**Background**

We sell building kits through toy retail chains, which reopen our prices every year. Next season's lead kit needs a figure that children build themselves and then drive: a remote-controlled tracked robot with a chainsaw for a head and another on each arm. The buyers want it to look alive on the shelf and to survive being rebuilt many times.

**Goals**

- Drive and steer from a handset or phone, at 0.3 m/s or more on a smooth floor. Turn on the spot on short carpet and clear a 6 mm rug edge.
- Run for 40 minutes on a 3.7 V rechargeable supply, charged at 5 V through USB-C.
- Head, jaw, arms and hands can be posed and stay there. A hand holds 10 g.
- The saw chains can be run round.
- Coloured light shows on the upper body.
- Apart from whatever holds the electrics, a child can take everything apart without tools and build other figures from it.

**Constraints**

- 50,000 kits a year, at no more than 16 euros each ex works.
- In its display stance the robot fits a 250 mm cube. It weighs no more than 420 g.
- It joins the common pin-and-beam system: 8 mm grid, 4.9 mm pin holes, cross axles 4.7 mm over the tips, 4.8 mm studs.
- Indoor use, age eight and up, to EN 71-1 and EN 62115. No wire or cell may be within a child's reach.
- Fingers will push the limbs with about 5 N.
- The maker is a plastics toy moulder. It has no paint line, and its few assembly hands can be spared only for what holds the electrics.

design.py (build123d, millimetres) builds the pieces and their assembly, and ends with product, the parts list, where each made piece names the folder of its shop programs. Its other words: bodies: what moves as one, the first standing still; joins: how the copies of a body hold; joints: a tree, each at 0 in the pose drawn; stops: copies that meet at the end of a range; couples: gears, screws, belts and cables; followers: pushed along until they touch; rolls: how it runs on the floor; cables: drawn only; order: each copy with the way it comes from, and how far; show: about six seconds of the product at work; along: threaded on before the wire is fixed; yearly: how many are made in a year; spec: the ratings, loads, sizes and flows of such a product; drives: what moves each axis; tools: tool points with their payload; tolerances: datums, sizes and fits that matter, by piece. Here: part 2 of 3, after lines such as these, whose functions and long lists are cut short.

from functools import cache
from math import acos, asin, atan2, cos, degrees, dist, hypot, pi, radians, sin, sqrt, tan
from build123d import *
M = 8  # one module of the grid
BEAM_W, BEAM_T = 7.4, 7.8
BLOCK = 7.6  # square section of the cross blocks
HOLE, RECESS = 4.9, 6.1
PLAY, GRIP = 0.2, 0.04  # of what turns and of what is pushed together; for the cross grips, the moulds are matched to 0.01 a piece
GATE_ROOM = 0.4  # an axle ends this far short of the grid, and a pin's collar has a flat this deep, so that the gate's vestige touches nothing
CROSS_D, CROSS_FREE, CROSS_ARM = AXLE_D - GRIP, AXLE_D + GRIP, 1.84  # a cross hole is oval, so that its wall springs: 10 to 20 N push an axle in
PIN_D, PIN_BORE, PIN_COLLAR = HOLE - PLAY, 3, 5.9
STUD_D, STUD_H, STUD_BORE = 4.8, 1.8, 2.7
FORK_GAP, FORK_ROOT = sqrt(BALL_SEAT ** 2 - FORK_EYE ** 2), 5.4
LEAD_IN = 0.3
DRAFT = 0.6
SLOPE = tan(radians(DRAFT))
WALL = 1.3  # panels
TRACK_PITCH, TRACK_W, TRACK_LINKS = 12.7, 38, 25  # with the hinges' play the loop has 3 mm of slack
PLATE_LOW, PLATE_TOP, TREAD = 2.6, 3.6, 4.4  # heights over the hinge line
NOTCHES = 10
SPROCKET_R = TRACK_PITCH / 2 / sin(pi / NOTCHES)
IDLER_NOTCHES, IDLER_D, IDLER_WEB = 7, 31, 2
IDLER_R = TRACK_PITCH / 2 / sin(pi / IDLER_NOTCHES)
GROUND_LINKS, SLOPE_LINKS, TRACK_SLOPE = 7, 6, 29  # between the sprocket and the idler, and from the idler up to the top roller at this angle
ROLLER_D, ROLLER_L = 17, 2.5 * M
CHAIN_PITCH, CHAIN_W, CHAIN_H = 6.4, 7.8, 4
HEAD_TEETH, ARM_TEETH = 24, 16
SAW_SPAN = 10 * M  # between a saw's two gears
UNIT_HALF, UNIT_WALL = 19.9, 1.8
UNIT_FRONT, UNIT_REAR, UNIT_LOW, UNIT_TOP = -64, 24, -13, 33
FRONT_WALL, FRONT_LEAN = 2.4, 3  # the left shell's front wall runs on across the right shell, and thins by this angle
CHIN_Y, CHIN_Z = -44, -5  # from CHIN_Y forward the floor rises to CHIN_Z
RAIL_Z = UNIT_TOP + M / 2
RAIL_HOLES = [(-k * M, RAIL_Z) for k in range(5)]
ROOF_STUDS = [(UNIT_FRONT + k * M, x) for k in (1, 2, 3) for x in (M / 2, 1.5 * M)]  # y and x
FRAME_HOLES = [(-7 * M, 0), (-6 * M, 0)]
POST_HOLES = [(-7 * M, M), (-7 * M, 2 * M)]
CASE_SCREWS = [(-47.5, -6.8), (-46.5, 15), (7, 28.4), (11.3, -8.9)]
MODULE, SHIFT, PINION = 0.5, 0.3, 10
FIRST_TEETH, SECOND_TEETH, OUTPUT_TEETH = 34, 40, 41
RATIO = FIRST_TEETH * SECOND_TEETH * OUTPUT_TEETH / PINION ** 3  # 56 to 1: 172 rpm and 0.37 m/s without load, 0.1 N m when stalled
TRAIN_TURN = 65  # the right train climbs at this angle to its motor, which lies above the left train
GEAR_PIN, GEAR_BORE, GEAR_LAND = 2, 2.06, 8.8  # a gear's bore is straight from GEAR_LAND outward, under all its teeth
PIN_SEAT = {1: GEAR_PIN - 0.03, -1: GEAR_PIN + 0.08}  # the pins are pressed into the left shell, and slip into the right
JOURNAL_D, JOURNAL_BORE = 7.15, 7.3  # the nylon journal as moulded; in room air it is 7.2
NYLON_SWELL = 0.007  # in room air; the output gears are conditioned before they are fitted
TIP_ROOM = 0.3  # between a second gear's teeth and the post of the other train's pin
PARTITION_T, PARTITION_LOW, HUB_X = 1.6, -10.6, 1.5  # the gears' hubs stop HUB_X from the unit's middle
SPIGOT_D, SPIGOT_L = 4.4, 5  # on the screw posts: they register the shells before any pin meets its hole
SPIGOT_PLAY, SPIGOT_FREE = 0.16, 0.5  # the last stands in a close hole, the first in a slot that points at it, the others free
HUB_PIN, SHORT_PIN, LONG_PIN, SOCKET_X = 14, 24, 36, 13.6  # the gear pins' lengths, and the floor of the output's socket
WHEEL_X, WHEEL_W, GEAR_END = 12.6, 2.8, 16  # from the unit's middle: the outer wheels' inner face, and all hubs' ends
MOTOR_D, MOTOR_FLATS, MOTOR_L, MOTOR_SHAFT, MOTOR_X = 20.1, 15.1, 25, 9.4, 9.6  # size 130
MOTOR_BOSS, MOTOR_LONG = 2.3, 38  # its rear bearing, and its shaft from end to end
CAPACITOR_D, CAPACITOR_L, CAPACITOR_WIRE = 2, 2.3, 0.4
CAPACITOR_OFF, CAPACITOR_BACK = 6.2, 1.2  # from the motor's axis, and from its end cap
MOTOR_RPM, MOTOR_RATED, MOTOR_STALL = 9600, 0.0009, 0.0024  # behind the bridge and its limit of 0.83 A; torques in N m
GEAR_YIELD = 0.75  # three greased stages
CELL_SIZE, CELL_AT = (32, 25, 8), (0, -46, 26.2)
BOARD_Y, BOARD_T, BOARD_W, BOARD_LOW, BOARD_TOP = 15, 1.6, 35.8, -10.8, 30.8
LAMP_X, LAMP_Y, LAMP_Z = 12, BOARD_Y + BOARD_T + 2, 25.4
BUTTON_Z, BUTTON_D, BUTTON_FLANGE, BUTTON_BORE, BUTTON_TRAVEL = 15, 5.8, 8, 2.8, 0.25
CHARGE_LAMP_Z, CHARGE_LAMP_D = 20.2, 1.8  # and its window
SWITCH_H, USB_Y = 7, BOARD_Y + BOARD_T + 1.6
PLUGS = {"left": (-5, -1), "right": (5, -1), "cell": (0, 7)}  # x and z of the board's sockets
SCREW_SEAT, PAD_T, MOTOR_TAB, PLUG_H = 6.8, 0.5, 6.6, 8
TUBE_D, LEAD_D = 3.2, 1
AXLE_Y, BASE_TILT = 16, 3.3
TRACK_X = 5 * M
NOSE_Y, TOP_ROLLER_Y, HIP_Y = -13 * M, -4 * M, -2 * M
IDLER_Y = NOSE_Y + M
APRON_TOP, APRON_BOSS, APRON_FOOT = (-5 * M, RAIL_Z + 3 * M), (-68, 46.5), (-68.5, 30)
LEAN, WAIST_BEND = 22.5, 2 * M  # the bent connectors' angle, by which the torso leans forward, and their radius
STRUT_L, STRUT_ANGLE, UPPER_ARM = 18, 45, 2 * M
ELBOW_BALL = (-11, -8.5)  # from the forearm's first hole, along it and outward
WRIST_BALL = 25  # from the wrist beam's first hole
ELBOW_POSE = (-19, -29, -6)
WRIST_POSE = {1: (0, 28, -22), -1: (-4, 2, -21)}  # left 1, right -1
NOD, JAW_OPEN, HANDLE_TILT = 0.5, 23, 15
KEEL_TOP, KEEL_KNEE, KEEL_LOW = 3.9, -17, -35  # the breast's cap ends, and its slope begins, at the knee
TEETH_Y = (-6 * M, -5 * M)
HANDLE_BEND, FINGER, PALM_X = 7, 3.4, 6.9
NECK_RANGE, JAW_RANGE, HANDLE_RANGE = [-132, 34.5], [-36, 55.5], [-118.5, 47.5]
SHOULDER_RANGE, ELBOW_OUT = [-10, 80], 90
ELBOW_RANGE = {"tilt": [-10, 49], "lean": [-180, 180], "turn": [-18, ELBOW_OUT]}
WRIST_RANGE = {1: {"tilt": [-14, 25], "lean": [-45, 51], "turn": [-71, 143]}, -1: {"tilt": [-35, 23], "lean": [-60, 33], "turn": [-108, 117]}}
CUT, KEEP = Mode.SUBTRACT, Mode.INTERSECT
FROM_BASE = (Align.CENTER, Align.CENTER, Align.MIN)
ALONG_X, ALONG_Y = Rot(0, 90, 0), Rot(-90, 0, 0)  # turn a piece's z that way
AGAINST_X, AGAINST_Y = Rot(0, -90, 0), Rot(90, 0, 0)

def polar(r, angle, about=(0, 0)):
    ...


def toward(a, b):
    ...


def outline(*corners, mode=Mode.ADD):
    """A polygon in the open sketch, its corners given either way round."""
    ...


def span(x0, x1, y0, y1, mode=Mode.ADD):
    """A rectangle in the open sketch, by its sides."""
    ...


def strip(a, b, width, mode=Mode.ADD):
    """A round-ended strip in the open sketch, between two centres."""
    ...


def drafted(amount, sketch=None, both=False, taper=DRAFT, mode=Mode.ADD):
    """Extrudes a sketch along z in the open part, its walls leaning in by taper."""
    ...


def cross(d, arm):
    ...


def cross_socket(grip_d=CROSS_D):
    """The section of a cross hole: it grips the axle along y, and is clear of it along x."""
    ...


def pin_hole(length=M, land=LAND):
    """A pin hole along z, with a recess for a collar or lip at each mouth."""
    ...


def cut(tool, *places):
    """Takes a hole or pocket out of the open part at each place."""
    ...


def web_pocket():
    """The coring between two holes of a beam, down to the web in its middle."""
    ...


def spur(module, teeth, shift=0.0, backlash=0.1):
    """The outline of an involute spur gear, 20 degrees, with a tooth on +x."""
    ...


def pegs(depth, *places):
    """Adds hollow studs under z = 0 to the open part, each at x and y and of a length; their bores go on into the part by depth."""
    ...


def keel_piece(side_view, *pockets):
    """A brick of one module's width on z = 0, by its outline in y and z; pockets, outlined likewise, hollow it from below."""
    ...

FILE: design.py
def make_keel_slope():
    """The breast's long lower slope, with a step under the cap's end and a stud near each end."""
    top, knee, step = -1.5 * M - 0.1, KEEL_KNEE - 0.1, M / 2 - 0.2
    with BuildPart() as piece:
        add(keel_piece([(top, 0), (top - 0.05, step), (knee, step), (knee - 0.05, 6.6), (KEEL_LOW + 0.02, 0.7), (KEEL_LOW, 0)],
                       [(-19, 0), (-19.1, 4.6), (-28.9, 1.3), (-29, 0)]))
        pegs(step - WALL, (0, -2 * M, M / 2))
        pegs(0.2, (0, -4 * M, M / 2))
    return piece.part


def make_throat_stud():
    """A bright dome on a stud."""
    r = BEAM_W / 2 - 0.4
    with BuildPart() as piece:
        with BuildSketch(Plane.XZ):
            with BuildLine():
                Polyline((0, 2), (0, 0), (r, 0), (r - 0.02, 0.6))
                TangentArc((0, 2), (r - 0.02, 0.6), tangent=(1, 0))
            make_face()
        revolve(axis=Axis.Z)
        pegs(0.6, (0, 0, M / 2))
    return piece.part


def make_apron():
    """A bent panel in the base's y and z, three modules wide along z, on a spine with three pin holes."""
    middle = (APRON_BOSS[0] + M, APRON_BOSS[1])
    with BuildPart() as piece:
        with BuildSketch() as skin:
            outline((-74.2, 34.2), (-76.4, 47.3), (-74, 51.6), (-60, 58.7), (-45.4, 63.6), (-44.9, 62.1), (-59.4, 57.2), (-72.8, 50.4), (-74.7, 47), (-72.6, 34.5))
            fillet(skin.vertices().filter_by(lambda v: 50 < v.Y < 52), 5)
            fillet(skin.vertices().filter_by(lambda v: 57 < v.Y < 59), 120)
        drafted(1.5 * M - 0.1, both=True)
        with BuildSketch():
            outline((-72, 29.6), (-73.9, 34.3), (-75.6, 47.2), (-72.2, 51.5), (-59, 58.3), (-45.3, 63.3), (-40.4, 64.5), (-38.6, 57.8), (-50, 54), (-57, 44.6), (-65.2, 31.2))
            with Locations(APRON_TOP, middle, APRON_FOOT):
                Circle(BEAM_W / 2)
        drafted(BEAM_T / 2, both=True)
        for side in (1, -1):
            with BuildSketch(Plane.XY.offset(side * M / 2)):
                outline((-71.4, 35), (-73.4, 46.8), (-71, 49.8), (-58.4, 56.2), (-45.4, 60.6), (-44, 57.6), (-51, 55.2), (-55.4, 49.4), (-58.6, 51.2), (-62.6, 50.4),
                        (-64.8, 47), (-63.6, 43.2), (-60.6, 41.6), (-64.8, 34.6))
            drafted(-side * 3, taper=1, mode=CUT)
        cut(pin_hole(), *[Pos(*at) for at in (APRON_TOP, middle, APRON_FOOT)])
    return piece.part


def hip_section(drop):
    """All that lies under the hip fairing's top, lowered by drop, in the base's y and z."""
    with BuildSketch(Plane.YZ) as section:
        with BuildLine():
            ThreePointArc((-70, 47.6 - drop), (-54, 54.2 - drop), (-26, 56.8 - drop))
            Polyline((-26, 56.8 - drop), (-26, 30), (-70, 30), (-70, 47.6 - drop))
        make_face()
    return section.sketch


def make_left_hip_fairing():
    """A swept wing over the track, in the base's axes: a pin barrel along x at its nose, and a bar with two pin holes along y under its rear."""
    inside, nose, rear, row = 1.5 * M + 0.1, APRON_BOSS[0] + 3.3, HIP_Y - 1.5 * M - 0.1, RAIL_Z + 2 * M
    with BuildPart() as piece:
        extrude(hip_section(0), 6 * M, dir=(1, 0, 0))
        extrude(hip_section(WALL), 6 * M, dir=(1, 0, 0), mode=CUT)
        with BuildSketch() as plan:
            with BuildLine():
                Polyline((43, -30.4), (42, rear), (inside, rear), (inside, nose), (inside + BEAM_T, nose))
                RadiusArc((inside + BEAM_T, nose), (43, -30.4), 200)
            make_face()
            fillet(plan.vertices().filter_by(lambda v: v.X > 5 * M), 1.2)
        extrude(amount=8 * M, dir=(0, 0, 1), mode=KEEP)
        with BuildSketch(Plane.YZ.offset(inside)):
            with Locations(APRON_BOSS):
                Circle(BEAM_W / 2)
                outline((0, 0), (BEAM_W / 2, 0), (3.8, 4.2), (0, BEAM_W / 2))
        extrude(amount=BEAM_T)
        with BuildSketch(Plane.XZ.offset(-rear)):
            strip((3 * M, row), (4 * M, row), BEAM_W)
            span(3 * M - BEAM_W / 2, 4 * M + BEAM_W / 2, row, row + 3)
        extrude(amount=7)
        cut(pin_hole(), Pos(2 * M, *APRON_BOSS) * ALONG_X)
        cut(pin_hole(), *[Pos(x, HIP_Y - 2 * M, row) * ALONG_Y for x in (3 * M, 4 * M)])
    return piece.part


def make_right_hip_fairing():
    return mirror(make_left_hip_fairing(), Plane.YZ)


# ---- Power unit: its pieces are built in the base's y and z, with z running outward from the unit's middle

def train(side):
    """Where one track's second gear, first gear and motor lie, and the way from the motor to its first gear.."""
    second = (-MODULE * (PINION + OUTPUT_TEETH) / 2, 0)
    first = polar(MODULE * (PINION + SECOND_TEETH) / 2, 180 if side > 0 else 180 - TRAIN_TURN, second)
    facing = 0 if side > 0 else -90
    return second, first, polar(MODULE * (PINION + FIRST_TEETH) / 2, facing + 180, first), facing


def unit_outline(inset=0, front=UNIT_FRONT):
    rise = (CHIN_Z - UNIT_LOW) / (CHIN_Y - UNIT_FRONT)
    rear, low, top, knee = UNIT_REAR - inset, UNIT_LOW + inset, UNIT_TOP - inset, CHIN_Y + inset * (hypot(1, rise) - 1) / rise
    with BuildSketch() as section:
        outline((front, top), (front, low + (knee - front) * rise), (knee, low), (rear, low), (rear, top))
        fillet(section.vertices(), 2.8 - inset)
    return section.sketch


def before_joint(way, gap=0):
    """All that lies in front of the face on which the right shell meets the front wall; way is the direction of z toward the right."""
    with BuildPart(mode=Mode.PRIVATE) as room:
        with Locations(Pos(UNIT_FRONT + FRONT_WALL + gap, 0) * Rot(0, -way * FRONT_LEAN, 0)):
            Box(4 * M, 16 * M, 6 * M, align=(Align.MAX, Align.CENTER, Align.CENTER))
    return room.part


def front_wall():
    """The part of the left shell that closes the right shell's front, so that the case shows no joint there."""
    with BuildPart(mode=Mode.PRIVATE) as wall:
        drafted(-UNIT_HALF, unit_outline())
        add(before_joint(-1), mode=KEEP)
    return wall.part


def unit_room(side):
    """The inside of a shell, rounded where its walls meet; the right one is open at the front."""
    with BuildPart(mode=Mode.PRIVATE) as room:
        drafted(UNIT_HALF - UNIT_WALL, unit_outline(UNIT_WALL, UNIT_FRONT + side * FRONT_WALL))
        fillet(room.edges().group_by(Axis.Z)[-1], 0.75)
    return room.part


def pin_seat(d, depth):
    """The hole for a gear pin, from its funnelled mouth on z = 0 up."""
    with BuildPart(mode=Mode.PRIVATE) as hole:
        with BuildSketch(Plane.XZ):
            outline((0, -0.1), (d / 2 + 0.5, -0.1), (d / 2, 0.4), (d / 2, depth), (0, depth))
        revolve(axis=Axis.Z)
    return hole.part


def shell(side):
    """Half of the case, open toward -z. It carries its own train's bearings and its own motor's front, and the tail of the other motor."""
    floor = UNIT_HALF - UNIT_WALL
    second, first, motor, facing = train(side)
    _, far_first, far_motor, far_facing = train(-side)
    own, far = Pos(*motor) * Rot(0, 0, facing), Pos(*far_motor) * Rot(0, 0, far_facing)
    flat, end, rib = MOTOR_FLATS / 2 - 0.05, MOTOR_D / 2 - 0.05, 1.5  # with their draft, the cradles just clear the can
    cell_front, cell_rear, cell_low = CELL_AT[1] - CELL_SIZE[1] / 2 - 0.5, CELL_AT[1] + CELL_SIZE[1] / 2 + 0.5, CELL_AT[2] - CELL_SIZE[2] / 2 - PAD_T
    with BuildPart() as piece:
        drafted(UNIT_HALF, unit_outline())
        fillet(piece.edges().group_by(Axis.Z)[-1], 1)
        with BuildSketch():  # the rail on the roof
            strip(RAIL_HOLES[0], RAIL_HOLES[-1], M)
            span(RAIL_HOLES[-1][0] - M / 2, M / 2, UNIT_TOP - 1, RAIL_Z)
        drafted(1.5 * M - 0.1)
        with Locations(Pos(LAMP_Y, UNIT_TOP - 1, LAMP_X) * ALONG_Y):  # the light tube's socket
            Cone(3.1, 2.9, 6, align=FROM_BASE)
        with Locations(*[Pos(y, UNIT_TOP, x) * ALONG_Y for y, x in ROOF_STUDS]):
            Cylinder(STUD_D / 2, 2 * STUD_H)
            Cylinder(PIN_BORE / 2, M, align=FROM_BASE, mode=CUT)
        add(unit_room(side), mode=CUT)
        if side > 0:
            add(front_wall())
        else:
            add(before_joint(1, PLAY / 2), mode=CUT)
        with BuildSketch(Plane.XY.offset(floor)):  # ribs and posts that reach the joint
            with Locations(own, far):
                span(-3, 3, end, end + rib)
                span(-3, 3, -end - rib, -end)
            with Locations(own if side > 0 else far):
                span(-flat - rib, -flat, -6.5, 5)
            with Locations(far if side > 0 else own):  # under the roof
                span(-flat - 2, -flat, -5, -3.8)
                span(-flat - 2, -flat, 3.8, 5)
            with Locations(far):
                span(flat, flat + rib, -5, 5)
                span(flat + 1, flat + 3, -1.6, 1.6)
            with Locations(far_first):
                Circle(2.2)
            span(UNIT_FRONT + 1 if side > 0 else cell_front - rib, cell_rear + rib, cell_low - rib, cell_low)  # the cell's tray
            span(cell_rear, cell_rear + rib, cell_low, cell_low + 3)
            with Locations(*CASE_SCREWS):
                Circle(3.4 if side < 0 else 3)
        drafted(-floor)
        with BuildSketch():  # the cradles' mouths are flared
            with Locations(own, far):
                Rectangle(MOTOR_FLATS + 1, MOTOR_D + 1)
        drafted(1.5, taper=20, mode=CUT)
        with BuildSketch():  # the partition is clamped between the last pair of posts
            span(0, BOARD_Y, PARTITION_LOW - 0.1, 0)
        extrude(amount=PARTITION_T / 2, mode=CUT)
        if side > 0:
            with Locations(*[(*at, LEAD_IN - SPIGOT_L) for at in CASE_SCREWS]):
                tip = SPIGOT_D / 2 - SLOPE * SPIGOT_L
                Cone(tip, SPIGOT_D / 2 + SLOPE, SPIGOT_L + 1, align=FROM_BASE)
                Cone(tip, tip - LEAD_IN, LEAD_IN, rotation=(180, 0, 0), align=FROM_BASE)
            with Locations((*far_first, -HUB_X)):
                Cone(1.9, 1.92, HUB_X, align=FROM_BASE)
        else:
            slotted, *free, close = CASE_SCREWS
            with BuildSketch():
                with Locations(close):
                    Circle((SPIGOT_D + SPIGOT_PLAY) / 2)
                with Locations(slotted):
                    SlotCenterToCenter(SPIGOT_FREE, SPIGOT_D + SPIGOT_PLAY, rotation=toward(slotted, close))
                with Locations(*free):
                    Circle((SPIGOT_D + SPIGOT_FREE) / 2)
            drafted(SPIGOT_L + PLAY, mode=CUT)
            with Locations(far_first):
                Box(M, 1.5 * M, 2 * HUB_X, mode=CUT)
        with BuildSketch(Plane.XY.offset(floor)):  # the pin's post is hollowed where the second gear passes it
            with Locations(second):
                Circle(MODULE * (SECOND_TEETH / 2 + 1 - SHIFT) + TIP_ROOM)
            with Locations(far_first):
                Circle(M / 2, mode=KEEP)
        drafted(-floor - HUB_X, taper=-DRAFT, mode=CUT)
        with Locations((*far_motor, MOTOR_L + MOTOR_BOSS - MOTOR_X + 0.1)):  # the other motor's rear stop
            Cylinder(3.5, 1, align=FROM_BASE)
        with BuildSketch(Plane.XY.offset(floor)):  # the motor's front stop
            with Locations(own):
                span(-flat - 0.5, -4.2, -4.4, -3)
                span(-flat - 0.5, -4.2, 3, 4.4)
        drafted(MOTOR_X + 0.1 - floor)
        with BuildSketch(Plane.XY.offset(floor)):  # bearing bosses
            Circle(5.4)
        drafted(GEAR_END + 0.1 - floor)
        with Locations(*[(*at, GEAR_END + 0.1) for at in (second, first)]):  # these are slim at their faces, to clear the gears' gates
            Cone(1.8, 2.3, floor - GEAR_END, align=FROM_BASE)
        with BuildSketch(Plane.XY.offset(floor)):  # the board's groove
            for z in (-3, 20):
                span(BOARD_Y - 1.3, BOARD_Y - 0.1, z - 2.5, z + 2.5)
                span(BOARD_Y + BOARD_T + 0.1, BOARD_Y + BOARD_T + 1.3, z - 2.5, z + 2.5)
        extrude(amount=-1.6)
        with BuildSketch(Plane.XY.offset(floor - 1.6)):  # and its lead-in
            span(BOARD_Y - 0.6, BOARD_Y + BOARD_T + 0.6, -7, 24)
        drafted(0.9, taper=35, mode=CUT)
        with BuildSketch(Plane.XY.offset(floor)):  # bosses for the frame's pins
            strip(*FRAME_HOLES, M + 0.4)
            span(POST_HOLES[0][0] - 4.2, POST_HOLES[0][0] + 4.2, 0, cell_low - 0.5)
        drafted(1.5 * M + 0.1 - floor)
        cut(pin_hole(), *[Pos(*at, 2 * M) for at in FRAME_HOLES + POST_HOLES], *[Pos(*at, M) for at in RAIL_HOLES])
        cut(web_pocket(), *[Pos(y + M / 2, z, M) for y, z in RAIL_HOLES[1:]])
        with Locations(*RAIL_HOLES):
            Cone(RECESS / 2 + 0.05, RECESS / 2, M / 2, align=FROM_BASE, mode=CUT)
        cut(pin_seat(JOURNAL_BORE, M), Pos(0, 0, GEAR_END + 0.1))
        spare, mouth = LEAD_IN * (side < 0), -side * HUB_X  # the pins stand on the floors of the left shell's holes
        cut(pin_seat(PIN_SEAT[side], LONG_PIN / 2 - GEAR_END - 0.1 + spare), *[Pos(*at, GEAR_END + 0.1) for at in (second, first)])
        cut(pin_seat(PIN_SEAT[side], SHORT_PIN - LONG_PIN / 2 - mouth + spare), Pos(*far_first, mouth))
        with Locations((*motor, GEAR_END), (*far_motor, GEAR_END)):  # room for the shafts' ends
            Cone(1.5, 1.4, MOTOR_LONG / 2 + PLAY - GEAR_END, align=FROM_BASE, mode=CUT)
        with Locations(*[(*at, -SPIGOT_L) for at in CASE_SCREWS]):  # screw holes, cored from outside
            if side < 0:
                Cylinder(1.2, UNIT_HALF, align=FROM_BASE, mode=CUT)
            else:
                Cone(0.9, 0.8, 9, align=FROM_BASE, mode=CUT)
        with Locations(*[(*at, SCREW_SEAT) for at in CASE_SCREWS]):
            Cone(2.2 if side < 0 else 1.6, 2.4 if side < 0 else 1.75, UNIT_HALF - SCREW_SEAT, align=FROM_BASE, mode=CUT)
        with Locations(Pos(LAMP_Y, UNIT_TOP + 1.5, LAMP_X) * ALONG_Y):  # the soft tube wedges in this taper
            Cone(TUBE_D / 2 - 0.15, TUBE_D / 2 + 0.1, M, mode=CUT)
        with Locations(Pos(UNIT_REAR, BUTTON_Z) * ALONG_X):
            Cylinder(BUTTON_D / 2 + 0.2, 5, mode=CUT)
        with Locations(Pos(UNIT_REAR, CHARGE_LAMP_Z) * ALONG_X):
            Cylinder(CHARGE_LAMP_D / 2, 5, mode=CUT)
        with BuildSketch(Plane.XZ.offset(-UNIT_TOP)):  # window for a USB-C plug's 8.3 x 2.5 shell
            with Locations((USB_Y, 0)):
                RectangleRounded(4, 9.8, 0.8)
        extrude(amount=2.5, mode=CUT)
        with BuildSketch(Plane.XZ.offset(-UNIT_TOP)):  # and a recess for its 12.4 x 6.5 grip
            with Locations((USB_Y, 0)):
                RectangleRounded(6.7, 12.8, 1)
        extrude(amount=0.8, mode=CUT)
    return piece.part


def make_left_shell():
    return shell(1)


def make_right_shell():
    return mirror(shell(-1), Plane.YZ)


def make_partition():
    """The wall between the two trains. It sits on a screw post's spigot and on two gear pins, and holds the pin on which the output gears' inner ends turn."""
    (second, first, _, _), post, r = train(1), CASE_SCREWS[-1], 2.7
    with BuildPart() as piece:
        with BuildSketch():
            strip((0, 0), first, 2 * r)
            outline(first, (r - 0.2, 0), (6, post[1] + 3), (post[0], post[1] + 3), (post[0], PARTITION_LOW), (second[0], PARTITION_LOW))
            with Locations(post):
                Circle(3.4)
            span(UNIT_FRONT, UNIT_REAR, PARTITION_LOW, UNIT_TOP, mode=KEEP)
        drafted(PARTITION_T / 2, both=True)
        with BuildSketch():
            with Locations((0, 0), second, first):
                Circle(2.3)
        drafted(HUB_X, both=True)
        with Locations(post):
            Hole((SPIGOT_D + SPIGOT_PLAY) / 2)
        cut(pin_seat(PIN_SEAT[1], M), Pos(0, 0, HUB_X) * Rot(180, 0, 0))
        cut(pin_seat(PIN_SEAT[-1], M), *[Pos(*at, HUB_X) * Rot(180, 0, 0) for at in (second, first)])
    return piece.part


def make_motor_pinion():
    with BuildPart() as piece:
        extrude(Plane.XY.offset(WHEEL_X - 0.3) * spur(MODULE, PINION, SHIFT), WHEEL_W + 1.2)
        Cylinder(0.97, UNIT_HALF, align=FROM_BASE, mode=CUT)  # pressed on the knurl of the motor's 2 mm shaft
    return piece.part


def compound_gear(teeth, wheel_x, pinion_from, pinion_to):
    """A wheel and a pinion on one long hub, which keeps the gear in its place on the pin."""
    with BuildPart() as piece:
        extrude(Plane.XY.offset(wheel_x) * spur(MODULE, teeth, -SHIFT), WHEEL_W)
        with BuildSketch(Plane.XY.offset(wheel_x), Plane.XY.offset(wheel_x + WHEEL_W - 0.6)):
            Circle(MODULE * teeth / 2 - 2.2)
            Circle(3.6, mode=CUT)
        extrude(amount=0.6, mode=CUT)
        extrude(Plane.XY.offset(pinion_from) * spur(MODULE, PINION, SHIFT), pinion_to - pinion_from)
        with BuildSketch(Plane.XZ):
            outline((0, HUB_X + 0.1), (1.92, HUB_X + 0.1), (2, GEAR_END / 2), (2, GEAR_END), (0, GEAR_END))
        revolve(axis=Axis.Z)
        with BuildSketch(Plane.XZ):
            outline((0, 0), (GEAR_BORE / 2 + SLOPE * GEAR_LAND, 0), (GEAR_BORE / 2, GEAR_LAND), (GEAR_BORE / 2, GEAR_END), (0, GEAR_END))
        revolve(axis=Axis.Z, mode=CUT)
    return piece.part


def make_first_gear():
    """A collar on its outer face takes the gate, outside the ring on which the gear bears."""
    with BuildPart() as piece:
        add(compound_gear(FIRST_TEETH, WHEEL_X, WHEEL_X - WHEEL_W - 1, WHEEL_X))
        with BuildSketch(Plane.XY.offset(GEAR_END)):
            Circle(2.8)
            Circle(GEAR_BORE / 2 + LEAD_IN, mode=CUT)
        extrude(amount=WHEEL_X + WHEEL_W - GEAR_END)
    return piece.part


def make_second_gear():
    return compound_gear(SECOND_TEETH, WHEEL_X - WHEEL_W - 0.4, WHEEL_X - 0.4, GEAR_END)


def make_output_gear():
    """Its journal turns in the case's wall and has a cross socket for the sprocket's axle; its long hub turns on the partition's pin."""
    with BuildPart() as piece:
        extrude(Plane.XY.offset(WHEEL_X) * spur(MODULE, OUTPUT_TEETH, -SHIFT), WHEEL_W)
        with BuildSketch(Plane.XZ):
            outline((0, HUB_X + 0.1), (2.03, HUB_X + 0.1), (2.15, WHEEL_X), (5, WHEEL_X), (5, GEAR_END), (JOURNAL_D / 2, GEAR_END),
                    (JOURNAL_D / 2, UNIT_HALF - LEAD_IN), (JOURNAL_D / 2 - LEAD_IN, UNIT_HALF), (0, UNIT_HALF))
        revolve(axis=Axis.Z)
        with BuildSketch(Plane.XZ):
            outline((0, 0), (GEAR_BORE / 2 + LEAD_IN, 0), (GEAR_BORE / 2 + LEAD_IN, HUB_X), (GEAR_BORE / 2, HUB_X + 0.5),
                    (GEAR_BORE / 2, HUB_PIN / 2 + 0.5), (0.8, HUB_PIN / 2 + 0.5), (0.7, SOCKET_X), (0, SOCKET_X))
        revolve(axis=Axis.Z, mode=CUT)
        extrude(Plane.XY.offset(SOCKET_X) * cross_socket(CROSS_D * (1 - NYLON_SWELL)), M, mode=CUT)  # its grip swells to the standard's size
    return piece.part


def make_button_cap():
    """Its flange keeps it behind the case's wall."""
    with BuildPart() as piece:
        Cone(BUTTON_D / 2, BUTTON_D / 2 - 0.05, BUTTON_BORE + 1, align=FROM_BASE)
        fillet(piece.edges().group_by(Axis.Z)[-1], 0.6)
        Cone(BUTTON_FLANGE / 2, BUTTON_FLANGE / 2 - 0.02, 1.1, align=FROM_BASE)
        Cylinder(1.72, BUTTON_BORE, align=FROM_BASE, mode=CUT)  # pressed on the switch's 3.5 stem
    return piece.part


def make_main_board():
    """Seen from the rear: x runs to the robot's right and y up."""
    with BuildPart() as piece:
        with BuildSketch():
            with Locations((0, (BOARD_LOW + BOARD_TOP) / 2)):
                RectangleRounded(BOARD_W, BOARD_TOP - BOARD_LOW, 1)
        extrude(amount=BOARD_T)
    return piece.part



def make_motor():
    """Brushed motor of size 130: its front on z = 0, its flats toward x."""
    with BuildPart() as piece:
        with BuildSketch():
            Circle(MOTOR_D / 2)
            Rectangle(MOTOR_FLATS, MOTOR_D + 1, mode=KEEP)
        extrude(amount=5 - MOTOR_L)
        fillet(piece.faces().sort_by(Axis.Z)[-1].edges(), 0.9)
        with BuildSketch(Plane.XY.offset(-MOTOR_L)):  # end cap
            Circle(MOTOR_D / 2 - 0.2)
            Rectangle(MOTOR_FLATS - 0.4, MOTOR_D, mode=KEEP)
        extrude(amount=5)
        Cylinder(3, 1.6, align=FROM_BASE)  # bosses with the bearings
        with Locations((0, 0, -MOTOR_L - MOTOR_BOSS)):
            Cylinder(5, MOTOR_BOSS, align=FROM_BASE)
        Hole(1.02)
        with Locations((0, -MOTOR_TAB, -MOTOR_L - 1), (0, MOTOR_TAB, -MOTOR_L - 1)):
            Box(2, 0.4, 2)  # terminals
    return piece.part


def make_motor_shaft():
    with BuildPart() as piece:
        with Locations((0, 0, MOTOR_SHAFT - MOTOR_LONG)):
            Cylinder(1, MOTOR_LONG, align=FROM_BASE)
        chamfer(piece.edges().group_by(Axis.Z)[-1], 0.2)
    return piece.part


def make_capacitor():
    """An axial ceramic capacitor beside the motor's rear bearing, which lies on the z axis; its wires are bent to the two terminals."""
    reach = MOTOR_TAB - 0.2 - CAPACITOR_WIRE / 2
    with BuildPart() as piece:
        with BuildLine() as wire:
            FilletPolyline((1, -reach), (-CAPACITOR_OFF, -reach), (-CAPACITOR_OFF, reach), (1, reach), radius=1)
        with BuildSketch(Plane(wire.line @ 0, z_dir=wire.line % 0)):
            Circle(CAPACITOR_WIRE / 2)
        sweep()
        with Locations(Pos(-CAPACITOR_OFF, 0) * ALONG_Y):
            Cylinder(CAPACITOR_D / 2, CAPACITOR_L)
    return piece.part


def gear_pin(length):
    with BuildPart() as piece:
        Cylinder(GEAR_PIN / 2, length, align=FROM_BASE)
        chamfer(piece.edges().filter_by(GeomType.CIRCLE), 0.2)
    return piece.part


def make_case_screw():
    """Pan-head tapping screw, ISO 7049 ST2.2 x 9.5."""
    with BuildPart() as piece:
        with BuildSketch(Plane.XZ):
            outline((0, -9.5), (0.2, -9.5), (1.1, -7.7), (1.1, 0), (2.1, 0), (2.1, 1), (1.4, 1.8), (0, 1.8))
        revolve(axis=Axis.Z)
        extrude(Plane.XY.offset(0.8) * cross(2.4, 0.5), 1, mode=CUT)
    return piece.part


def make_cell():
    with BuildPart() as piece:
        Box(*CELL_SIZE)
        fillet(piece.edges().filter_by(Axis.X), 2)
    return piece.part


def make_cell_pad():
    with BuildPart() as piece:
        Box(24, 18, PAD_T, align=FROM_BASE)
    return piece.part


def make_switch():
    with BuildPart() as piece:
        Box(6, 6, 3.5, align=FROM_BASE)
        with GridLocations(7.4, 4.5, 2, 2):
            Box(1.6, 0.7, 0.3, align=FROM_BASE)
        with Locations((0, 0, 2 - BUTTON_TRAVEL)):
            Cylinder(1.8, 2, align=FROM_BASE, mode=CUT)
    return piece.part


def make_switch_stem():
    with BuildPart() as piece:
        with Locations((0, 0, 2)):
            Cylinder(1.75, SWITCH_H - 2, align=FROM_BASE)
    return piece.part


def make_lamp():
    """A 3 mm LED along z, its leads bent toward -y down to the board."""
    with BuildPart() as piece:
        Cylinder(1.5, 5.2, align=FROM_BASE)
        fillet(piece.edges().group_by(Axis.Z)[-1], 1.4)
        Cylinder(1.9, 1, align=FROM_BASE)
        with BuildSketch(Plane.YZ.offset(-1.52), Plane.YZ.offset(1.02)):
            outline((0.25, 0), (0.25, -1.5), (-2, -1.5), (-2, -1), (-0.25, -1), (-0.25, 0))
        extrude(amount=0.5)
    return piece.part


def header(ways):
    """An upright JST PH socket, with its key slot."""
    with BuildPart() as piece:
        Box(2 * ways + 1.9, 4.5, 6, align=FROM_BASE)
        with Locations((0, 0, 1.5)):
            Box(2 * ways + 0.9, 3.5, 5, align=FROM_BASE, mode=CUT)
        with Locations((0, 2, 3)):
            Box(1.6, 1, 1.6, align=FROM_BASE, mode=CUT)
    return piece.part


def plug(ways):
    with BuildPart() as piece:
        with Locations((0, 0, 1.5)):
            Box(2 * ways + 0.8, 3.4, 4.6, align=FROM_BASE)
        with Locations((0, 0, 6.1)):
            Box(2 * ways + 1.8, 4.4, PLUG_H - 6.1, align=FROM_BASE)
        with BuildSketch(Plane.YZ):  # the key, which catches in the socket's slot
            outline((1.7, 3.2), (2.1, 4.2), (2.1, 4.5), (1.7, 4.5))
        extrude(amount=0.7, both=True)
    return piece.part


# ---- Building the figure: each copy's place, its body, what it is pushed onto, and its turn in the order

X, Y, Z = Vector(1, 0, 0), Vector(0, 1, 0), Vector(0, 0, 1)
SIDES = {1: "left", -1: "right"}
PLACES, BODIES, JOINS, JOINTS, COUPLES, FOLLOWERS, DRIVES = {}, {"frame": []}, [], [], [], [], []


def seat(at, z=Z, x=None):
    """A place: where the piece's origin lies, and where its z and x point."""
    return Plane(origin=at, x_dir=x or (Y if abs(z.X) > 0.9 else X), z_dir=z).location


def join(kind, copy, *others):
    JOINS.extend([copy, other, kind] for other in others)


class Stage:
    """Steps of the build in one frame of axes. A piece comes in along its own z, unless a way is given."""

    def __init__(self, frame, body="frame", steps=None):
        self.frame, self.body, self.steps = frame, body, [] if steps is None else steps

    def point(self, at):
        return [round(v, 4) for v in (self.frame * Pos(*at)).position]

    def heading(self, way):
        return [round(v, 6) for v in (self.frame * Pos(*way)).position - self.frame.position]

    def put(self, piece, place, way=None, body=None, travel=30, **joins):
        PLACES.setdefault(piece, []).append(self.frame * place)
        copy = f"{piece}-{len(PLACES[piece])}"
        BODIES.setdefault(body or self.body, []).append(copy)
        self.steps.append({"put": [copy], "from": self.heading(way or Plane(place).z_dir), "travel": travel})
        for kind, others in joins.items():
            join(kind, copy, *others)
        return copy

    def together(self, count):
        """The last copies are the parts of one bought unit, and go in as one."""
        last = self.steps[-count:]
        self.steps[-count:] = [{**last[0], "put": [step["put"][0] for step in last]}]

    def aside(self, body=None):
        return Stage(self.frame, body or self.body)

    def fit(self, name, group, way, travel=40):
        self.steps += [{"group": name, "steps": group.steps}, {"put": ["@" + name], "from": self.heading(way), "travel": travel}]

    def joint(self, name, at, axis, on=None, kind="hinge", **words):
        JOINTS.append({"name": name, "type": kind, "on": on or self.body, "moves": name, "at": self.point(at), "axis": self.heading(axis), **words})

    def via(self, *points):
        """Points of a cable's way, each a place and a heading."""
        return [[self.body, self.point(at), self.heading(Vector(way).normalized())] for at, way in points]

    def loop(self, piece, frame, hinges, travel=6):
        """Snaps a closed loop of links together; the hinges run clockwise in the frame's y and z. Gives the link whose bar lies at each hinge."""
        links = []
        for a, b in reversed(list(zip(hinges, hinges[1:] + hinges[:1]))):
            links.append(self.put(piece, frame * Pos(0, *a) * Rot(toward(a, b), 0, 0), travel=travel, snap=links[-1:]))
        join("snap", links[-1], links[0])
        return links[::-1]

    def saw_chain(self, frame, teeth, gears):
        """Closes a chain round two gears, each given with its joint. A saw has no motor: a finger runs the chain, and its bars push both gears round."""
        hinges = saw_hinges(teeth)
        links = dict(zip(hinges, self.loop("Chain link", frame, hinges)))
        for (joint, gear), end in zip(gears, (min(hinges), max(hinges))):
            FOLLOWERS.append({"joint": joint, "between": [gear, links[end]], "pushed": True})


AXLE_Z = TREAD + SPROCKET_R
BASE = Pos(0, AXLE_Y, AXLE_Z) * Rot(BASE_TILT, 0, 0)
TORSO = BASE * Pos(0, HIP_Y, RAIL_Z + 5 * M) * Rot(LEAN, 0, 0) * Pos(0, -M, 6 * M)  # origin: the shoulder beam's middle
NECK_AT = (0, M, 2 * M)
HEAD = TORSO * Pos(*NECK_AT) * Rot(NOD - LEAN - BASE_TILT, 0, 0)

base = Stage(BASE)
torso = Stage(TORSO, steps=base.steps)
head = Stage(HEAD, "neck")


def meet(a, from_a, b, from_b):
    """The point at these distances from a and b, to the left of the way from a to b."""
    d = dist(a, b)
    return polar(from_a, toward(a, b) + degrees(acos((from_a ** 2 + d ** 2 - from_b ** 2) / (2 * from_a * d))), a)


def track_path():
    """The track's hinges, and the angle of the idler's first notch. Four hinges lie in the sprocket and three in the idler; the slack gathers behind the top roller."""
    def straight(count, heading):
        hinges.extend([polar(k * step, heading, hinges[-1]) for k in range(1, count + 1)])

    idler, roller = (base.point((0, *at))[1:] for at in ((IDLER_Y, 0), (TOP_ROLLER_Y, RAIL_Z)))
    step = TRACK_PITCH + PLAY / 4  # half of each hinge's play is taken up
    hinges = [polar(SPROCKET_R, k * 360 / NOTCHES - 90, (AXLE_Y, AXLE_Z)) for k in (3, 2, 1, 0)]
    straight(GROUND_LINKS, 180)
    notch = toward(idler, meet(hinges[-1], step, idler, IDLER_R))
    hinges += [polar(IDLER_R, notch - k * 360 / IDLER_NOTCHES, idler) for k in range(3)]
    straight(SLOPE_LINKS, TRACK_SLOPE)
    straight(1, toward(hinges[-1], roller) + degrees(asin((ROLLER_D / 2 - PLATE_LOW) / dist(hinges[-1], roller))))
    rest = TRACK_LINKS - len(hinges)
    straight(rest, toward(hinges[-1], meet(hinges[-1], rest * step, hinges[0], step)))
    return hinges, notch - BASE_TILT


def saw_hinges(teeth):
    """A chain round two gears, at the origin and along y, with a bar in every second tooth gap."""
    step, straight = 720 / teeth, round(SAW_SPAN / CHAIN_PITCH + 0.5)
    r = CHAIN_PITCH / 2 / sin(radians(step / 2))
    near = [polar(r, 270 - k * step) for k in range(teeth // 4 + 1)]
    far = [polar(r, 90 - (k + 0.5) * step, (SAW_SPAN, 0)) for k in range(teeth // 4)]

    def run(a, b):
        return [tuple(u + (v - u) * k / straight for u, v in zip(a, b)) for k in range(1, straight)]

    return near + run(near[-1], far[0]) + far + run(far[-1], near[0])


def meshed(turn, teeth, wheel, pinion):
    """The angle of a pinion that meshes with a wheel standing at turn."""
    line = toward(wheel, pinion)
    return line + 180 + 180 / PINION + (line - turn) * teeth / PINION


def on_shaft(side, at, turn=0, x=0):
    return seat((side * x, *at), side * X, Vector(0, *polar(1, turn)))


WHEEL_TURN = -90 - BASE_TILT  # a notch points straight down
TRACK_HINGES, IDLER_TURN = track_path()


def build_train(side, case):
    """One track's motor and its three spur stages, laid into the left shell from the right."""
    name, into = SIDES[side], dict(way=-X, travel=45)
    second, first, motor, facing = train(side)
    second_turn = meshed(WHEEL_TURN, OUTPUT_TEETH, (0, 0), second)
    first_turn = meshed(second_turn, SECOND_TEETH, second, first)
    track, slow, fast, rotor = (f"{name} {part}" for part in ("track", "second gear", "first gear", "rotor"))
    unit = base.aside()
    can = unit.put("Motor", on_shaft(side, motor, facing, MOTOR_X))
    shaft = unit.put("Motor shaft", on_shaft(side, motor, facing, MOTOR_X), body=rotor)
    unit.together(2)
    pinion = unit.put("Motor pinion", on_shaft(side, motor, meshed(first_turn, FIRST_TEETH, first, motor)), body=rotor, press=[shaft])
    unit.put("Suppression capacitor", on_shaft(side, motor, facing, MOTOR_X - MOTOR_L - CAPACITOR_BACK), -side * X, solder=[can])
    base.put("Short gear pin", on_shaft(side, first, x=LONG_PIN / 2 - SHORT_PIN), press=[case], **into)
    if side < 0:
        base.fit(f"{name} motor", unit, **into)
        build_controller()
        middle = base.aside()
        middle.put("Hub pin", on_shaft(1, (0, 0), x=-HUB_PIN / 2), press=[middle.put("Partition", seat((0, 0, 0), X, Y))])
        base.fit("partition", middle, **into)
    stack = [("Output gear", (0, 0), WHEEL_TURN, track), ("First gear", first, first_turn, fast), ("Second gear", second, second_turn, slow)]
    gears = {body: base.put(piece, on_shaft(side, at, turn), body=body, **into) for piece, at, turn, body in stack[::side]}
    if side > 0:
        base.fit(f"{name} motor", unit, **into)
    gears[rotor] = pinion
    for body, at in ((track, (0, 0)), (slow, second), (fast, first), (rotor, motor)):
        base.joint(body, (side * (UNIT_HALF if body == track else MOTOR_X), *at), X)
    for follows, drive, teeth in ((slow, track, OUTPUT_TEETH), (fast, slow, SECOND_TEETH), (rotor, fast, FIRST_TEETH)):
        COUPLES.append({"follows": follows, "drive": drive, "ratio": -teeth / PINION, "between": [gears[follows], gears[drive]]})
    DRIVES.append({"joint": track, "by": [can, shaft], "rated": round(MOTOR_RATED * RATIO * GEAR_YIELD, 3),
                   "peak": round(MOTOR_STALL * RATIO * GEAR_YIELD, 3), "speed": round(6 * MOTOR_RPM / RATIO), "brake": False})
    return gears[track]


def build_controller():
    """The leads of the cell and of both motors are plugged in, and the board slides into its groove."""
    bench, face = base.aside(), BOARD_Y + BOARD_T
    board = bench.put("Main board", seat((0, BOARD_Y, 0), Y, -X))
    bench.put("Power switch", seat((0, face, BUTTON_Z), Y), solder=[board])
    stem = bench.put("Switch stem", seat((0, face, BUTTON_Z), Y), body="button")
    bench.together(2)
    bench.put("Button cap", seat((0, face + SWITCH_H - BUTTON_BORE, BUTTON_Z), Y), body="button", press=[stem])
    base.joint("button", (0, face + 3, BUTTON_Z), -Y, kind="slide", range=[0, BUTTON_TRAVEL], holds_by="hand")  # the switch's own dome springs it back
    for side in SIDES:
        bench.put("LED", Pos(side * LAMP_X, LAMP_Y, LAMP_Z), Y, solder=[board])
    for name, (x, z) in PLUGS.items():
        kind, place = "Cell" if name == "cell" else "Motor", seat((x, BOARD_Y, z), -Y)
        bench.put(f"{kind} plug", place, snap=[bench.put(f"{kind} header", place, solder=[board])])
    base.fit("controller", bench, -X, 45)


def build_power_unit():
    """Everything is laid into the left shell, and the right shell is screwed on."""
    left = base.put("Left shell", seat((0, 0, 0), X, Y))
    base.put("Long gear pin", on_shaft(1, train(1)[0], x=-LONG_PIN / 2), -X, travel=45, press=[left])
    pack = base.aside()
    cell = pack.put("Lithium cell", Pos(*CELL_AT))
    pack.put("Foam pad", Pos(*CELL_AT) * Pos(0, 0, -CELL_SIZE[2] / 2 - PAD_T), -Z, glue=[cell, left])
    base.fit("battery", pack, -X, 45)
    outputs = {side: build_train(side, left) for side in SIDES}
    right = base.put("Right shell", seat((0, 0, 0), -X, -Y))
    for at in CASE_SCREWS:
        base.put("Case screw", seat((-SCREW_SEAT, *at), -X))
    return {1: left, -1: right}, outputs


def build_chassis(shells, outputs):
    """A beam on each side of the unit carries a nose beam with its idler; then come the sprockets and the top rollers."""
    tie = None
    for side, name in SIDES.items():
        out, case = side * X, shells[side]
        track, front, top = (f"{name} {part}" for part in ("track", "nose roller", "top roller"))
        frame = base.aside()
        nose = frame.put("Red curved beam", seat((side * 2 * M, NOSE_Y + 4 * M, 0), -X, -Y))
        pins = [frame.put("Red pin", seat((side * 2.5 * M, NOSE_Y + k * M, 0), out), snap=[nose]) for k in (0, 2, 3)]
        frame.put("White beam 3", seat((side * 3 * M, NOSE_Y, 0), out), snap=pins[:2])
        long_beam = frame.put("Grey beam 11", seat((side * 3 * M, NOSE_Y + 3 * M, 0), out), snap=pins[2:])
        at = (IDLER_Y, 0)
        shaft = frame.put("Short stop axle", on_shaft(side, at, IDLER_TURN, 3.5 * M), -out, front, 45)
        for piece, x in (("White bush", -M), ("Idler", 0)):
            frame.put(piece, on_shaft(side, at, IDLER_TURN, TRACK_X + x), body=front, press=[shaft])
        base.joint(front, (side * 2.5 * M, *at), X)
        if not tie:
            tie = frame.put("Red axle 7", seat((0, NOSE_Y + 4 * M, 0), -X))
            for x in (M, 0, -M):
                frame.put("Red sleeve", seat((x, NOSE_Y + 4 * M, 0), -X), travel=45)
        join("press", tie, nose)
        for at in FRAME_HOLES:
            base.put("Black pin", seat((side * 2.5 * M, *at), out), snap=[case, long_beam])
        base.fit(f"{name} track frame", frame, out)
        base.put("Grey thin beam 2", seat((side * 2.75 * M, *POST_HOLES[0]), out, Z),
                 snap=[base.put("Short pin", seat((side * 2.25 * M, *at), out), snap=[case]) for at in POST_HOLES])

        shaft = base.put("Black axle 6", on_shaft(side, (0, 0), WHEEL_TURN, SOCKET_X + 3 * M - GATE_ROOM), body=track, press=[outputs[side]])
        for piece, x in (("Black bush", -M), ("Sprocket", 0), ("Hub disc", 6.3), ("Black bush", 13.6)):
            base.put(piece, on_shaft(side, (0, 0), WHEEL_TURN, TRACK_X + x), body=track, press=[shaft])

        at = (TOP_ROLLER_Y, RAIL_Z)
        holder = base.put("Axle beam", seat((side * 2 * M, *at), out),
                          press=[base.put("Blue axle pin", seat((side * 1.5 * M, TOP_ROLLER_Y + M, RAIL_Z), -out), out, snap=[case])])
        shaft = base.put("Black axle 6", on_shaft(side, at, x=TRACK_X - 10), press=[holder])
        base.put("Half bush", on_shaft(side, at, x=TRACK_X - ROLLER_L / 2 - M / 4), press=[shaft])
        base.put("Roller", on_shaft(side, at, x=TRACK_X), body=top)
        base.put("Half bush", on_shaft(side, at, x=TRACK_X + ROLLER_L / 2 + M / 4), press=[shaft])
        base.joint(top, (side * TRACK_X, *at), X)


def build_hips(shells):
    """Two upright axles stand on the rail. The tracks are closed; then the apron, its fairings and their beams are lowered on as one."""
    posts, row = {}, RAIL_Z + 2 * M
    for side in SIDES:
        foot = base.put("Red long cross block", seat((side * 2 * M, HIP_Y, RAIL_Z), side * X),
                        snap=[base.put("Black pin", seat((side * 1.5 * M, *at), side * X), snap=[shells[side]]) for at in RAIL_HOLES[:2]])
        posts[side] = base.put("Red axle 5", seat((side * 2 * M, HIP_Y, row)), press=[foot])
        base.put("Red bush", seat((side * 2 * M, HIP_Y, RAIL_Z + M)), travel=40, press=[posts[side]])
        Stage(Pos(), steps=base.steps).loop("Track link", Pos(side * TRACK_X, 0, 0), TRACK_HINGES, 10)
    hips = base.aside()
    apron = hips.put("Apron", seat((0, 0, 0), X))
    top, middle, foot = (hips.put("Blue long pin", seat((0, *at), X), -X, press=[apron]) for at in (APRON_TOP, (APRON_BOSS[0] + M, APRON_BOSS[1]), APRON_FOOT))
    rear_pins, rails = [], {}
    for side, name in SIDES.items():
        out = side * X
        hips.put("Red sleeve", seat((side * M, *APRON_FOOT), out), snap=[foot])
        link = hips.put("White beam 2", seat((side * M, *APRON_BOSS), out), snap=[middle])
        rails[side] = hips.put("Red beam 5", seat((side * M, *APRON_TOP), out), snap=[top])
        fairing = hips.put(f"{name.title()} hip fairing", Pos(), out, snap=[hips.put("Blue pin", seat((side * 1.5 * M, *APRON_BOSS), out), snap=[link])])
        rear_pins += [hips.put("Black pin", seat((side * x, HIP_Y - 1.5 * M, row), Y), snap=[fairing]) for x in (3 * M, 4 * M)]
    bar = hips.put("Red beam 9", seat((-4 * M, HIP_Y - M, row), Y), snap=rear_pins)
    for side in SIDES:
        hips.put("Red cross block", seat((side * 2 * M, HIP_Y, row), Y, -side * X), press=[posts[side]],
                 snap=[hips.put("Black pin", seat((side * M, HIP_Y - M / 2, row), Y), snap=[bar])])
        hips.put("Double cross block", seat((side * 2 * M, HIP_Y, row + M), side * X), press=[posts[side]],
                 snap=[hips.put("Red pin", seat((side * 1.5 * M, HIP_Y + M, row + M), side * X), snap=[rails[side]])])
    base.fit("hips", hips, Z)
    return posts


def build_torso(posts):
    """Two leaning axles are its spine. Its layers, from the front: chest, shoulder beam, spine, back."""
    trunk = torso.aside()
    tops, neck_axles, struts = {}, {}, {}
    back = trunk.put("Grey beam 7", seat((-3 * M, 2 * M, -2 * M), Y))
    for side in SIDES:
        x, inward = side * 2 * M, -side * X
        upper = trunk.put("Red cross block", seat((x, M, -2 * M), -Y, inward), snap=[trunk.put("Black pin", seat((side * M, 1.5 * M, -2 * M), -Y), snap=[back])])
        spine = trunk.put("Red axle 6", seat((x, M, -2.5 * M)), travel=45, press=[upper])
        down = dict(way=Z, travel=45, press=[spine])
        trunk.put("Long sleeve", seat((x, M, -3.5 * M)), -Z)
        trunk.put("Bent connector", seat((x, M, -6 * M), -X, Z), -Z, press=[spine, posts[side]])
        yoke = trunk.put("Axle beam", seat((x, M, -M), Z, inward), **down)
        tops[side] = trunk.put("Axle connector", seat((x, M, M), Y, -Z), **down)
        neck_axles[side] = trunk.put("Red axle 3", seat((side * M, M, 0)), press=[yoke])
        trunk.put("Red bush", seat((side * M, M, 0)), press=[neck_axles[side]])
    keel = trunk.put("Red beam 8", seat((0, M, -6 * M), -Y, Z), snap=[trunk.put("Black pin", seat((0, 1.5 * M, -2 * M), -Y), snap=[back])])
    waist_pin, low_pin, high_pin = (trunk.put("Black long pin", seat((0, 0, z), -Y), snap=[keel]) for z in (-6 * M, -3 * M, 0))
    # The spacer and the thin beam snap over the pin's lip on their way; in place, its ribs and the outer beam hold them
    trunk.put("Spacer", seat((0, M / 4, -6 * M), -Y), snap=[waist_pin])

    belt = trunk.aside()
    outer = belt.put("Red beam 5", seat((-2 * M, -M, -6 * M), -Y), snap=[waist_pin])
    belt.put("Red thin beam 5", seat((-2 * M, -M / 4, -6 * M), Y),
             snap=[waist_pin, *[belt.put("Short pin", seat((side * 2 * M, -0.75 * M, -6 * M), Y), snap=[outer]) for side in SIDES]])
    trunk.fit("waist", belt, -Y)

    rib = trunk.aside()
    rib_axle = rib.put("Red axle 5", seat((0, 0, -2 * M), X))
    rib.put("Black cross block", seat((0, 0, -2 * M), Y, -Z), X, press=[rib_axle, low_pin])
    belly = rib.aside()
    tie = belly.put("Black beam 3", seat((-M, 0, -4 * M), Y))
    for side, name in SIDES.items():
        at = (side * 3 * M, M, -2 * M)
        pivot = trunk.put("Blue long pin", seat(at, -Y), snap=[back])
        struts[side] = trunk.put("Shoulder strut", seat(at, -side * Y, strut_way(side)), -Y, f"{name} shoulder")
        trunk.joint(f"{name} shoulder", at, side * Y, range=SHOULDER_RANGE, holds_by=[pivot, struts[side]], after={f"{name} elbow.turn": ELBOW_OUT})
        block = rib.put("Red cross block", seat((side * M, 0, -2 * M), Y, -Z), side * X, press=[rib_axle])
        belly.put("Red beam 2", seat((side * M, M, -4 * M), Y, Z), snap=[rib.put("Black pin", seat((side * M, M / 2, -3 * M), Y), snap=[block]),
                                                                      belly.put("Black pin", seat((side * M, M / 2, -4 * M), Y), snap=[tie])])
        rib.put("Red end connector", seat((side * 3 * M, 0, -2 * M), Y, -side * X), side * X, press=[rib_axle], snap=[pivot])
    rib.fit("belly", belly, Y)
    trunk.fit("ribs", rib, -Y)
    trunk.put("Throat stud", seat((0, M - BEAM_T / 2, M), -Y), press=[keel])

    lug_pins = []
    for side, name in SIDES.items():
        collar = trunk.put("Blue axle 3", seat((side * 2 * M, 0, M), -Y), press=[tops[side]])
        fairing = trunk.put(f"{name.title()} shoulder fairing", Pos(), -Y, press=[collar])
        trunk.put("Red bush", seat((side * 2 * M, -M, M), -Y), press=[collar])
        lug_pins.append(trunk.put("Black pin", seat((side * 3 * M, M / 2, 0), -Y), snap=[fairing]))
    shoulders = trunk.put("Red beam 9", seat((-4 * M, 0, 0), -Y), snap=lug_pins, press=[high_pin])
    breast = trunk.put("Black beam 5", seat((0, -M, 0), -Y, -Z), snap=[low_pin, high_pin])
    trunk.put("Keel slope", Pos(0, -1.5 * M) * AGAINST_Y, press=[breast])
    crest = trunk.aside()
    crest.put("Keel cap", Pos(0, -2 * M) * AGAINST_Y, press=[crest.put("Black thin beam 2", seat((0, -1.75 * M, 0), -Y, -Z)), breast])
    trunk.fit("crest", crest, -Y)
    for side, name in SIDES.items():
        peg = trunk.put("Black axle pin", seat((side * 2 * M, -M / 2, 0), Y), -Y, snap=[shoulders])
        chest = trunk.aside()
        block = chest.put("Red cross block", seat((side * 2 * M, -M, 0), Z, -side * X), press=[peg])
        chest.put(f"{name.title()} chest panel", AGAINST_Y, -Z, snap=[chest.put("Blue pin", seat((side * M, -M, -M / 2), -Z), snap=[block])])
        trunk.fit(f"{name} chest", chest, -Y)
    base.fit("torso", trunk, Z)
    return neck_axles, struts


def strut_way(side, turn=0):
    x, z = polar(1, STRUT_ANGLE + turn)
    return Vector(side * x, 0, z)


def build_head(neck_axles):
    """The saw runs between two bars of connectors; the neck carries them, the cheeks, the jaw and the handle."""
    bar_z, rear = 3 * M, -5 * M
    frame = head.put("Neck frame", seat((0, 0, 0), -X, -Y))
    neck_pin, jaw_pin, *pins = (head.put("Blue long pin", seat((0, *at), X), -X, press=[frame] * (at != (0, 0)), body="neck" if any(at) else "frame")
                                for at in ((0, 0), (-2 * M, 0), (-M, 0), (-M, 4 * M)))
    pins += [head.put("Black long pin", seat((0, -2 * M, bar_z + way * M), X), -X, press=[frame]) for way in (1, -1)]
    head.joint("neck", (0, 0, 0), X, "frame", range=NECK_RANGE, holds_by=[neck_pin, frame])
    jaw = Stage(HEAD * Pos(0, -2 * M, 0) * Rot(JAW_OPEN, 0, 0), "jaw", head.steps)
    handle = Stage(HEAD * Pos(0, -M, 2 * M) * Rot(-HANDLE_TILT, 0, 0), "handle", head.steps)
    ties, gears, jaw_axles, handle_axles = [], [], [], {}
    for side, name in SIDES.items():
        x, out = side * M, side * X
        head.put("Red end connector", seat((x, 0, 0), out, Vector(0, *polar(1, LEAN + BASE_TILT - NOD - 90))), body="frame", snap=[neck_pin], press=[neck_axles[side]])
        post = head.aside()
        column = post.put("Black beam 5", seat((x, -M, 0), out, Z), snap=pins[:2])
        post.put("Short pin", seat((side * 0.75 * M, -M, M), -out), snap=[column])  # its bore grips the light tube's end
        head.fit(f"{name} neck post", post, out)
        hinge = jaw.put("Black end connector", seat((x, 0, 0), out, -Y), snap=[jaw_pin])
        jaw_axles.append(jaw.put("Red axle 2", seat((x, -1.5 * M, 0), -Y), press=[hinge]))

        bar = head.aside()
        last = bar.put("Neck upright", seat((x, -2 * M, bar_z + M), out, -Z), snap=pins[2:])
        rod = bar.put("Red axle 3", seat((x, -3 * M, bar_z), -Y), press=[last])
        mount = bar.put("Red cross block", seat((x, -3 * M, bar_z), out, -Z), -Y, press=[rod])
        barrels = []
        for y, ahead in ((rear, 2), (rear - 3 * M, 3), (rear - 7 * M, 2)):
            barrels.append(bar.put("Straight connector", seat((x, y, bar_z), out), -Y, press=[rod]))
            rod = bar.put(f"Red axle {ahead}", seat((x, y - (ahead + 1) * M / 2, bar_z), -Y), press=barrels[-1:])
            if ahead == 3:
                bar.put("Red sleeve", seat((x, y - 2 * M, bar_z), -Y))
        bar.put("Red end connector", seat((x, rear - SAW_SPAN, bar_z), out), -Y, press=[rod])
        if not ties:
            ties = [bar.put("Red long pin", seat((0, y, bar_z), -X)) for y in (rear - 3 * M, rear - 7 * M)]
            middle = rear - SAW_SPAN / 2
            blade = bar.put("Cross beam", seat((0, middle - 2 * M, bar_z), -X), press=ties)
            for way in (1, -1):
                bar.put("Tile", seat((0, middle, bar_z + way * BLOCK / 2), way * Z, Y), press=[blade])
            for body, y in (("head saw", rear), ("head saw tip", rear - SAW_SPAN)):
                place = on_shaft(-1, (y, bar_z), 180 / HEAD_TEETH)
                gears.insert(0, (body, bar.put("Head gear", place, body=body, press=[bar.put("Red axle 3", place, body=body)])))
                head.joint(body, (0, y, bar_z), X)
        for tie, connector_copy in zip(ties, barrels[1:]):
            join("snap", tie, connector_copy)
        head.fit(f"{name} saw bar", bar, out)

        cheek = head.put(f"{name.title()} cheek", seat((0, 0, 0), out, side * Y), press=[mount])
        for y in TEETH_Y:
            head.put("Tooth", seat((side * (2 * M - 0.2), y, 1.5 * M), -Z), travel=6, press=[cheek])
        handle_pin = handle.put("Black pin", seat((side * 1.5 * M, 0, 0), out), body="neck", snap=[column])
        foot = handle.put("Black end connector", seat((side * 2 * M, 0, 0), out, Z), snap=[handle_pin])
        handle_axles[side] = handle.put("Black axle 3", seat((side * 2 * M, 0, 2 * M)), press=[foot])
        handle.put("Black sleeve", seat((side * 2 * M, 0, 2 * M)))
    jaw.joint("jaw", (0, 0, 0), X, "neck", range=JAW_RANGE, holds_by=[jaw_pin, hinge])
    handle.joint("handle", (0, 0, 0), X, "neck", range=HANDLE_RANGE, holds_by=[handle_pin, foot])
    head.saw_chain(Pos(0, rear - SAW_SPAN, bar_z), HEAD_TEETH, gears)

    grip = handle.aside()
    rod = grip.put("Black axle 3", seat((0, 0, 4 * M), X))
    grip.put("Black sleeve", seat((0, 0, 4 * M), X))
    for side in SIDES:
        grip.put("Handle elbow", seat((side * (2 * M - HANDLE_BEND), 0, 4 * M - HANDLE_BEND), -side * Y, side * X), side * X, press=[rod, handle_axles[side]])
    handle.fit("grip", grip, Z)
    chin = jaw.aside()
    bone = chin.put("Jaw", Pos(0, -3 * M, 0), press=jaw_axles)
    for side in SIDES:
        chin.put("Tooth", Pos(side * M, -3 * M, BEAM_T / 2), press=[bone])
    jaw.fit("chin", chin, -Y, 15)
    torso.fit("head", head, Z)


def build_arm(side, strut):
    """The forearm's layers, from the front: ball beams, curved beam, saw, back beam. Its z runs up the arm."""
    name, out = SIDES[side], side * X
    shoulder, elbow, wrist = f"{name} shoulder", f"{name} elbow", f"{name} wrist"
    along = strut_way(side, -90)
    ball = Vector(side * 3 * M, M, -2 * M) + strut_way(side) * STRUT_L + along * UPPER_ARM
    socket = torso.put("Socket", seat(ball, Y, along), along, shoulder, press=[strut])
    pad = torso.put("Friction pad", seat(ball - along * FORK_ROOT, along, Y), body=shoulder, press=[socket])

    def posed(angles):
        return Rot(angles[0], side * angles[1], side * angles[2])

    def hole(k, layer, z=-Y):
        return seat((0, layer * M, -k * M), z, -Z)

    arm = Stage(Pos(*torso.point(ball)) * posed(ELBOW_POSE) * Pos(-side * ELBOW_BALL[1], 0, ELBOW_BALL[0]), elbow)
    back = arm.put("Grey beam 11", hole(0, 3))  # it also carries the gear at the elbow
    gears = []
    for body, z in ((f"{name} saw", 0), (f"{name} saw tip", -SAW_SPAN)):
        turn = Rot(0, 0, 180 / ARM_TEETH)
        spindle = arm.put("Smooth axle pin", seat((0, 2.5 * M, z), Y) * turn, -Y, body, snap=[back])
        gears.append((body, arm.put("Arm gear", seat((0, 2 * M, z), Y) * turn, -Y, body, press=[spindle])))
    through = arm.put("Blue long pin", hole(4, 2), snap=[back])
    blade = arm.put("Grey beam 7", hole(2, 2), press=[through], snap=[arm.put("Black pin", hole(k, 2.5), snap=[back]) for k in (6, 8)])
    arm.saw_chain(seat((0, 2 * M, 0), -X, Y), ARM_TEETH, gears)
    front = arm.put("Blue long pin", hole(3, 1), snap=[blade])
    bone = arm.put("White curved beam", hole(0, 1, -side * Y), -Y, snap=[through], press=[front])
    upper = arm.put("Elbow beam", hole(0, 0, -side * Y), -Y,
                    press=[arm.put("Red axle 2", hole(0, 0.5), press=[bone]), arm.put("Blue axle pin", hole(1, 0.5, Y), -Y, snap=[bone])])
    lower = arm.put("Wrist beam", hole(2, 0), snap=[front], press=[arm.put("Black axle pin", hole(2, 0.5, Y), -Y, snap=[bone])])
    torso.fit(f"{name} forearm", arm, along, 12)
    torso.joint(elbow, ball, -side * Y, shoulder, "ball", range=ELBOW_RANGE, holds_by=[pad, upper])
    for body, z in ((f"{name} saw", 0), (f"{name} saw tip", -SAW_SPAN)):
        arm.joint(body, (0, 3 * M, z), side * Y)

    hand = Stage(arm.frame * Pos(0, 0, -2 * M - WRIST_BALL) * posed(WRIST_POSE[side]), wrist, base.steps)
    glove = hand.aside()
    fist = glove.put("Fist", seat((0, 0, 0), -side * Y, -Z), snap=[lower])
    pad = glove.put("Friction pad", seat((0, 0, -FORK_ROOT)), press=[fist])
    hand.fit(f"{name} hand", glove, -Z, 10)
    hand.joint(wrist, (0, 0, 0), -side * Y, elbow, "ball", range=WRIST_RANGE[side], holds_by=[pad, lower])
    join("snap", upper, socket)
    return {"on": fist, "at": hand.point((0, 0, -2 * M)), "payload_kg": 0.01}


def motor_leads(side):
    """From the motor's terminals along the free corners of its cradle, and between the gears' hubs to the board.."""
    (_, _, (y, z), _), (plug_x, plug_z), tail = train(side), PLUGS[SIDES[side]], side * (MOTOR_X - MOTOR_L - 1.4)
    for k, colour in ((1, "red"), (-1, "black")):
        tab, corner = k * (MOTOR_TAB + 0.7), k * 8.9
        if side > 0:
            way = [((tail, y, z + tab), Y), ((-11, y + 7, z + corner), X), ((plug_x + k, y + 14, z + k * 6.5), (0, 3, -k))]
        else:
            way = [((tail, y + tab, z), -Z), ((11, y + corner, z - 7), -X), ((plug_x + k, y + corner + 1, z - 12), (0, 1, -2)),
                   ((plug_x + k, y + corner + 6 - k, 6 - k / 2), (0, 4, -1.5 - k))]
        over = k if side > 0 else 1  # over or under the output gear's hub
        way.append(((plug_x + k, 0, over * 3.4), (0, 2.5, -over)))
        yield {"d": LEAD_D, "finish": f"{colour} PVC", "through": base.via(*way, ((plug_x + k, BOARD_Y - PLUG_H, plug_z), Y))}


def cell_leads():
    """Plus, thermistor and minus drop between the two motors.."""
    rear, (plug_x, plug_z) = CELL_AT[1] + CELL_SIZE[1] / 2, PLUGS["cell"]
    for x, colour in ((plug_x - 2, "red"), (plug_x, "yellow"), (plug_x + 2, "black")):
        way = [((x, rear, CELL_AT[2] + 1.5), Y), ((x, rear + 3.6, CELL_AT[2] - 2.1), -Z), ((x, rear + 3.6, plug_z + 8), -Z),
               ((x, rear + 11.6, plug_z), Y), ((x, BOARD_Y - PLUG_H, plug_z), Y)]
        yield {"d": LEAD_D, "finish": f"{colour} PVC", "through": base.via(*way)}
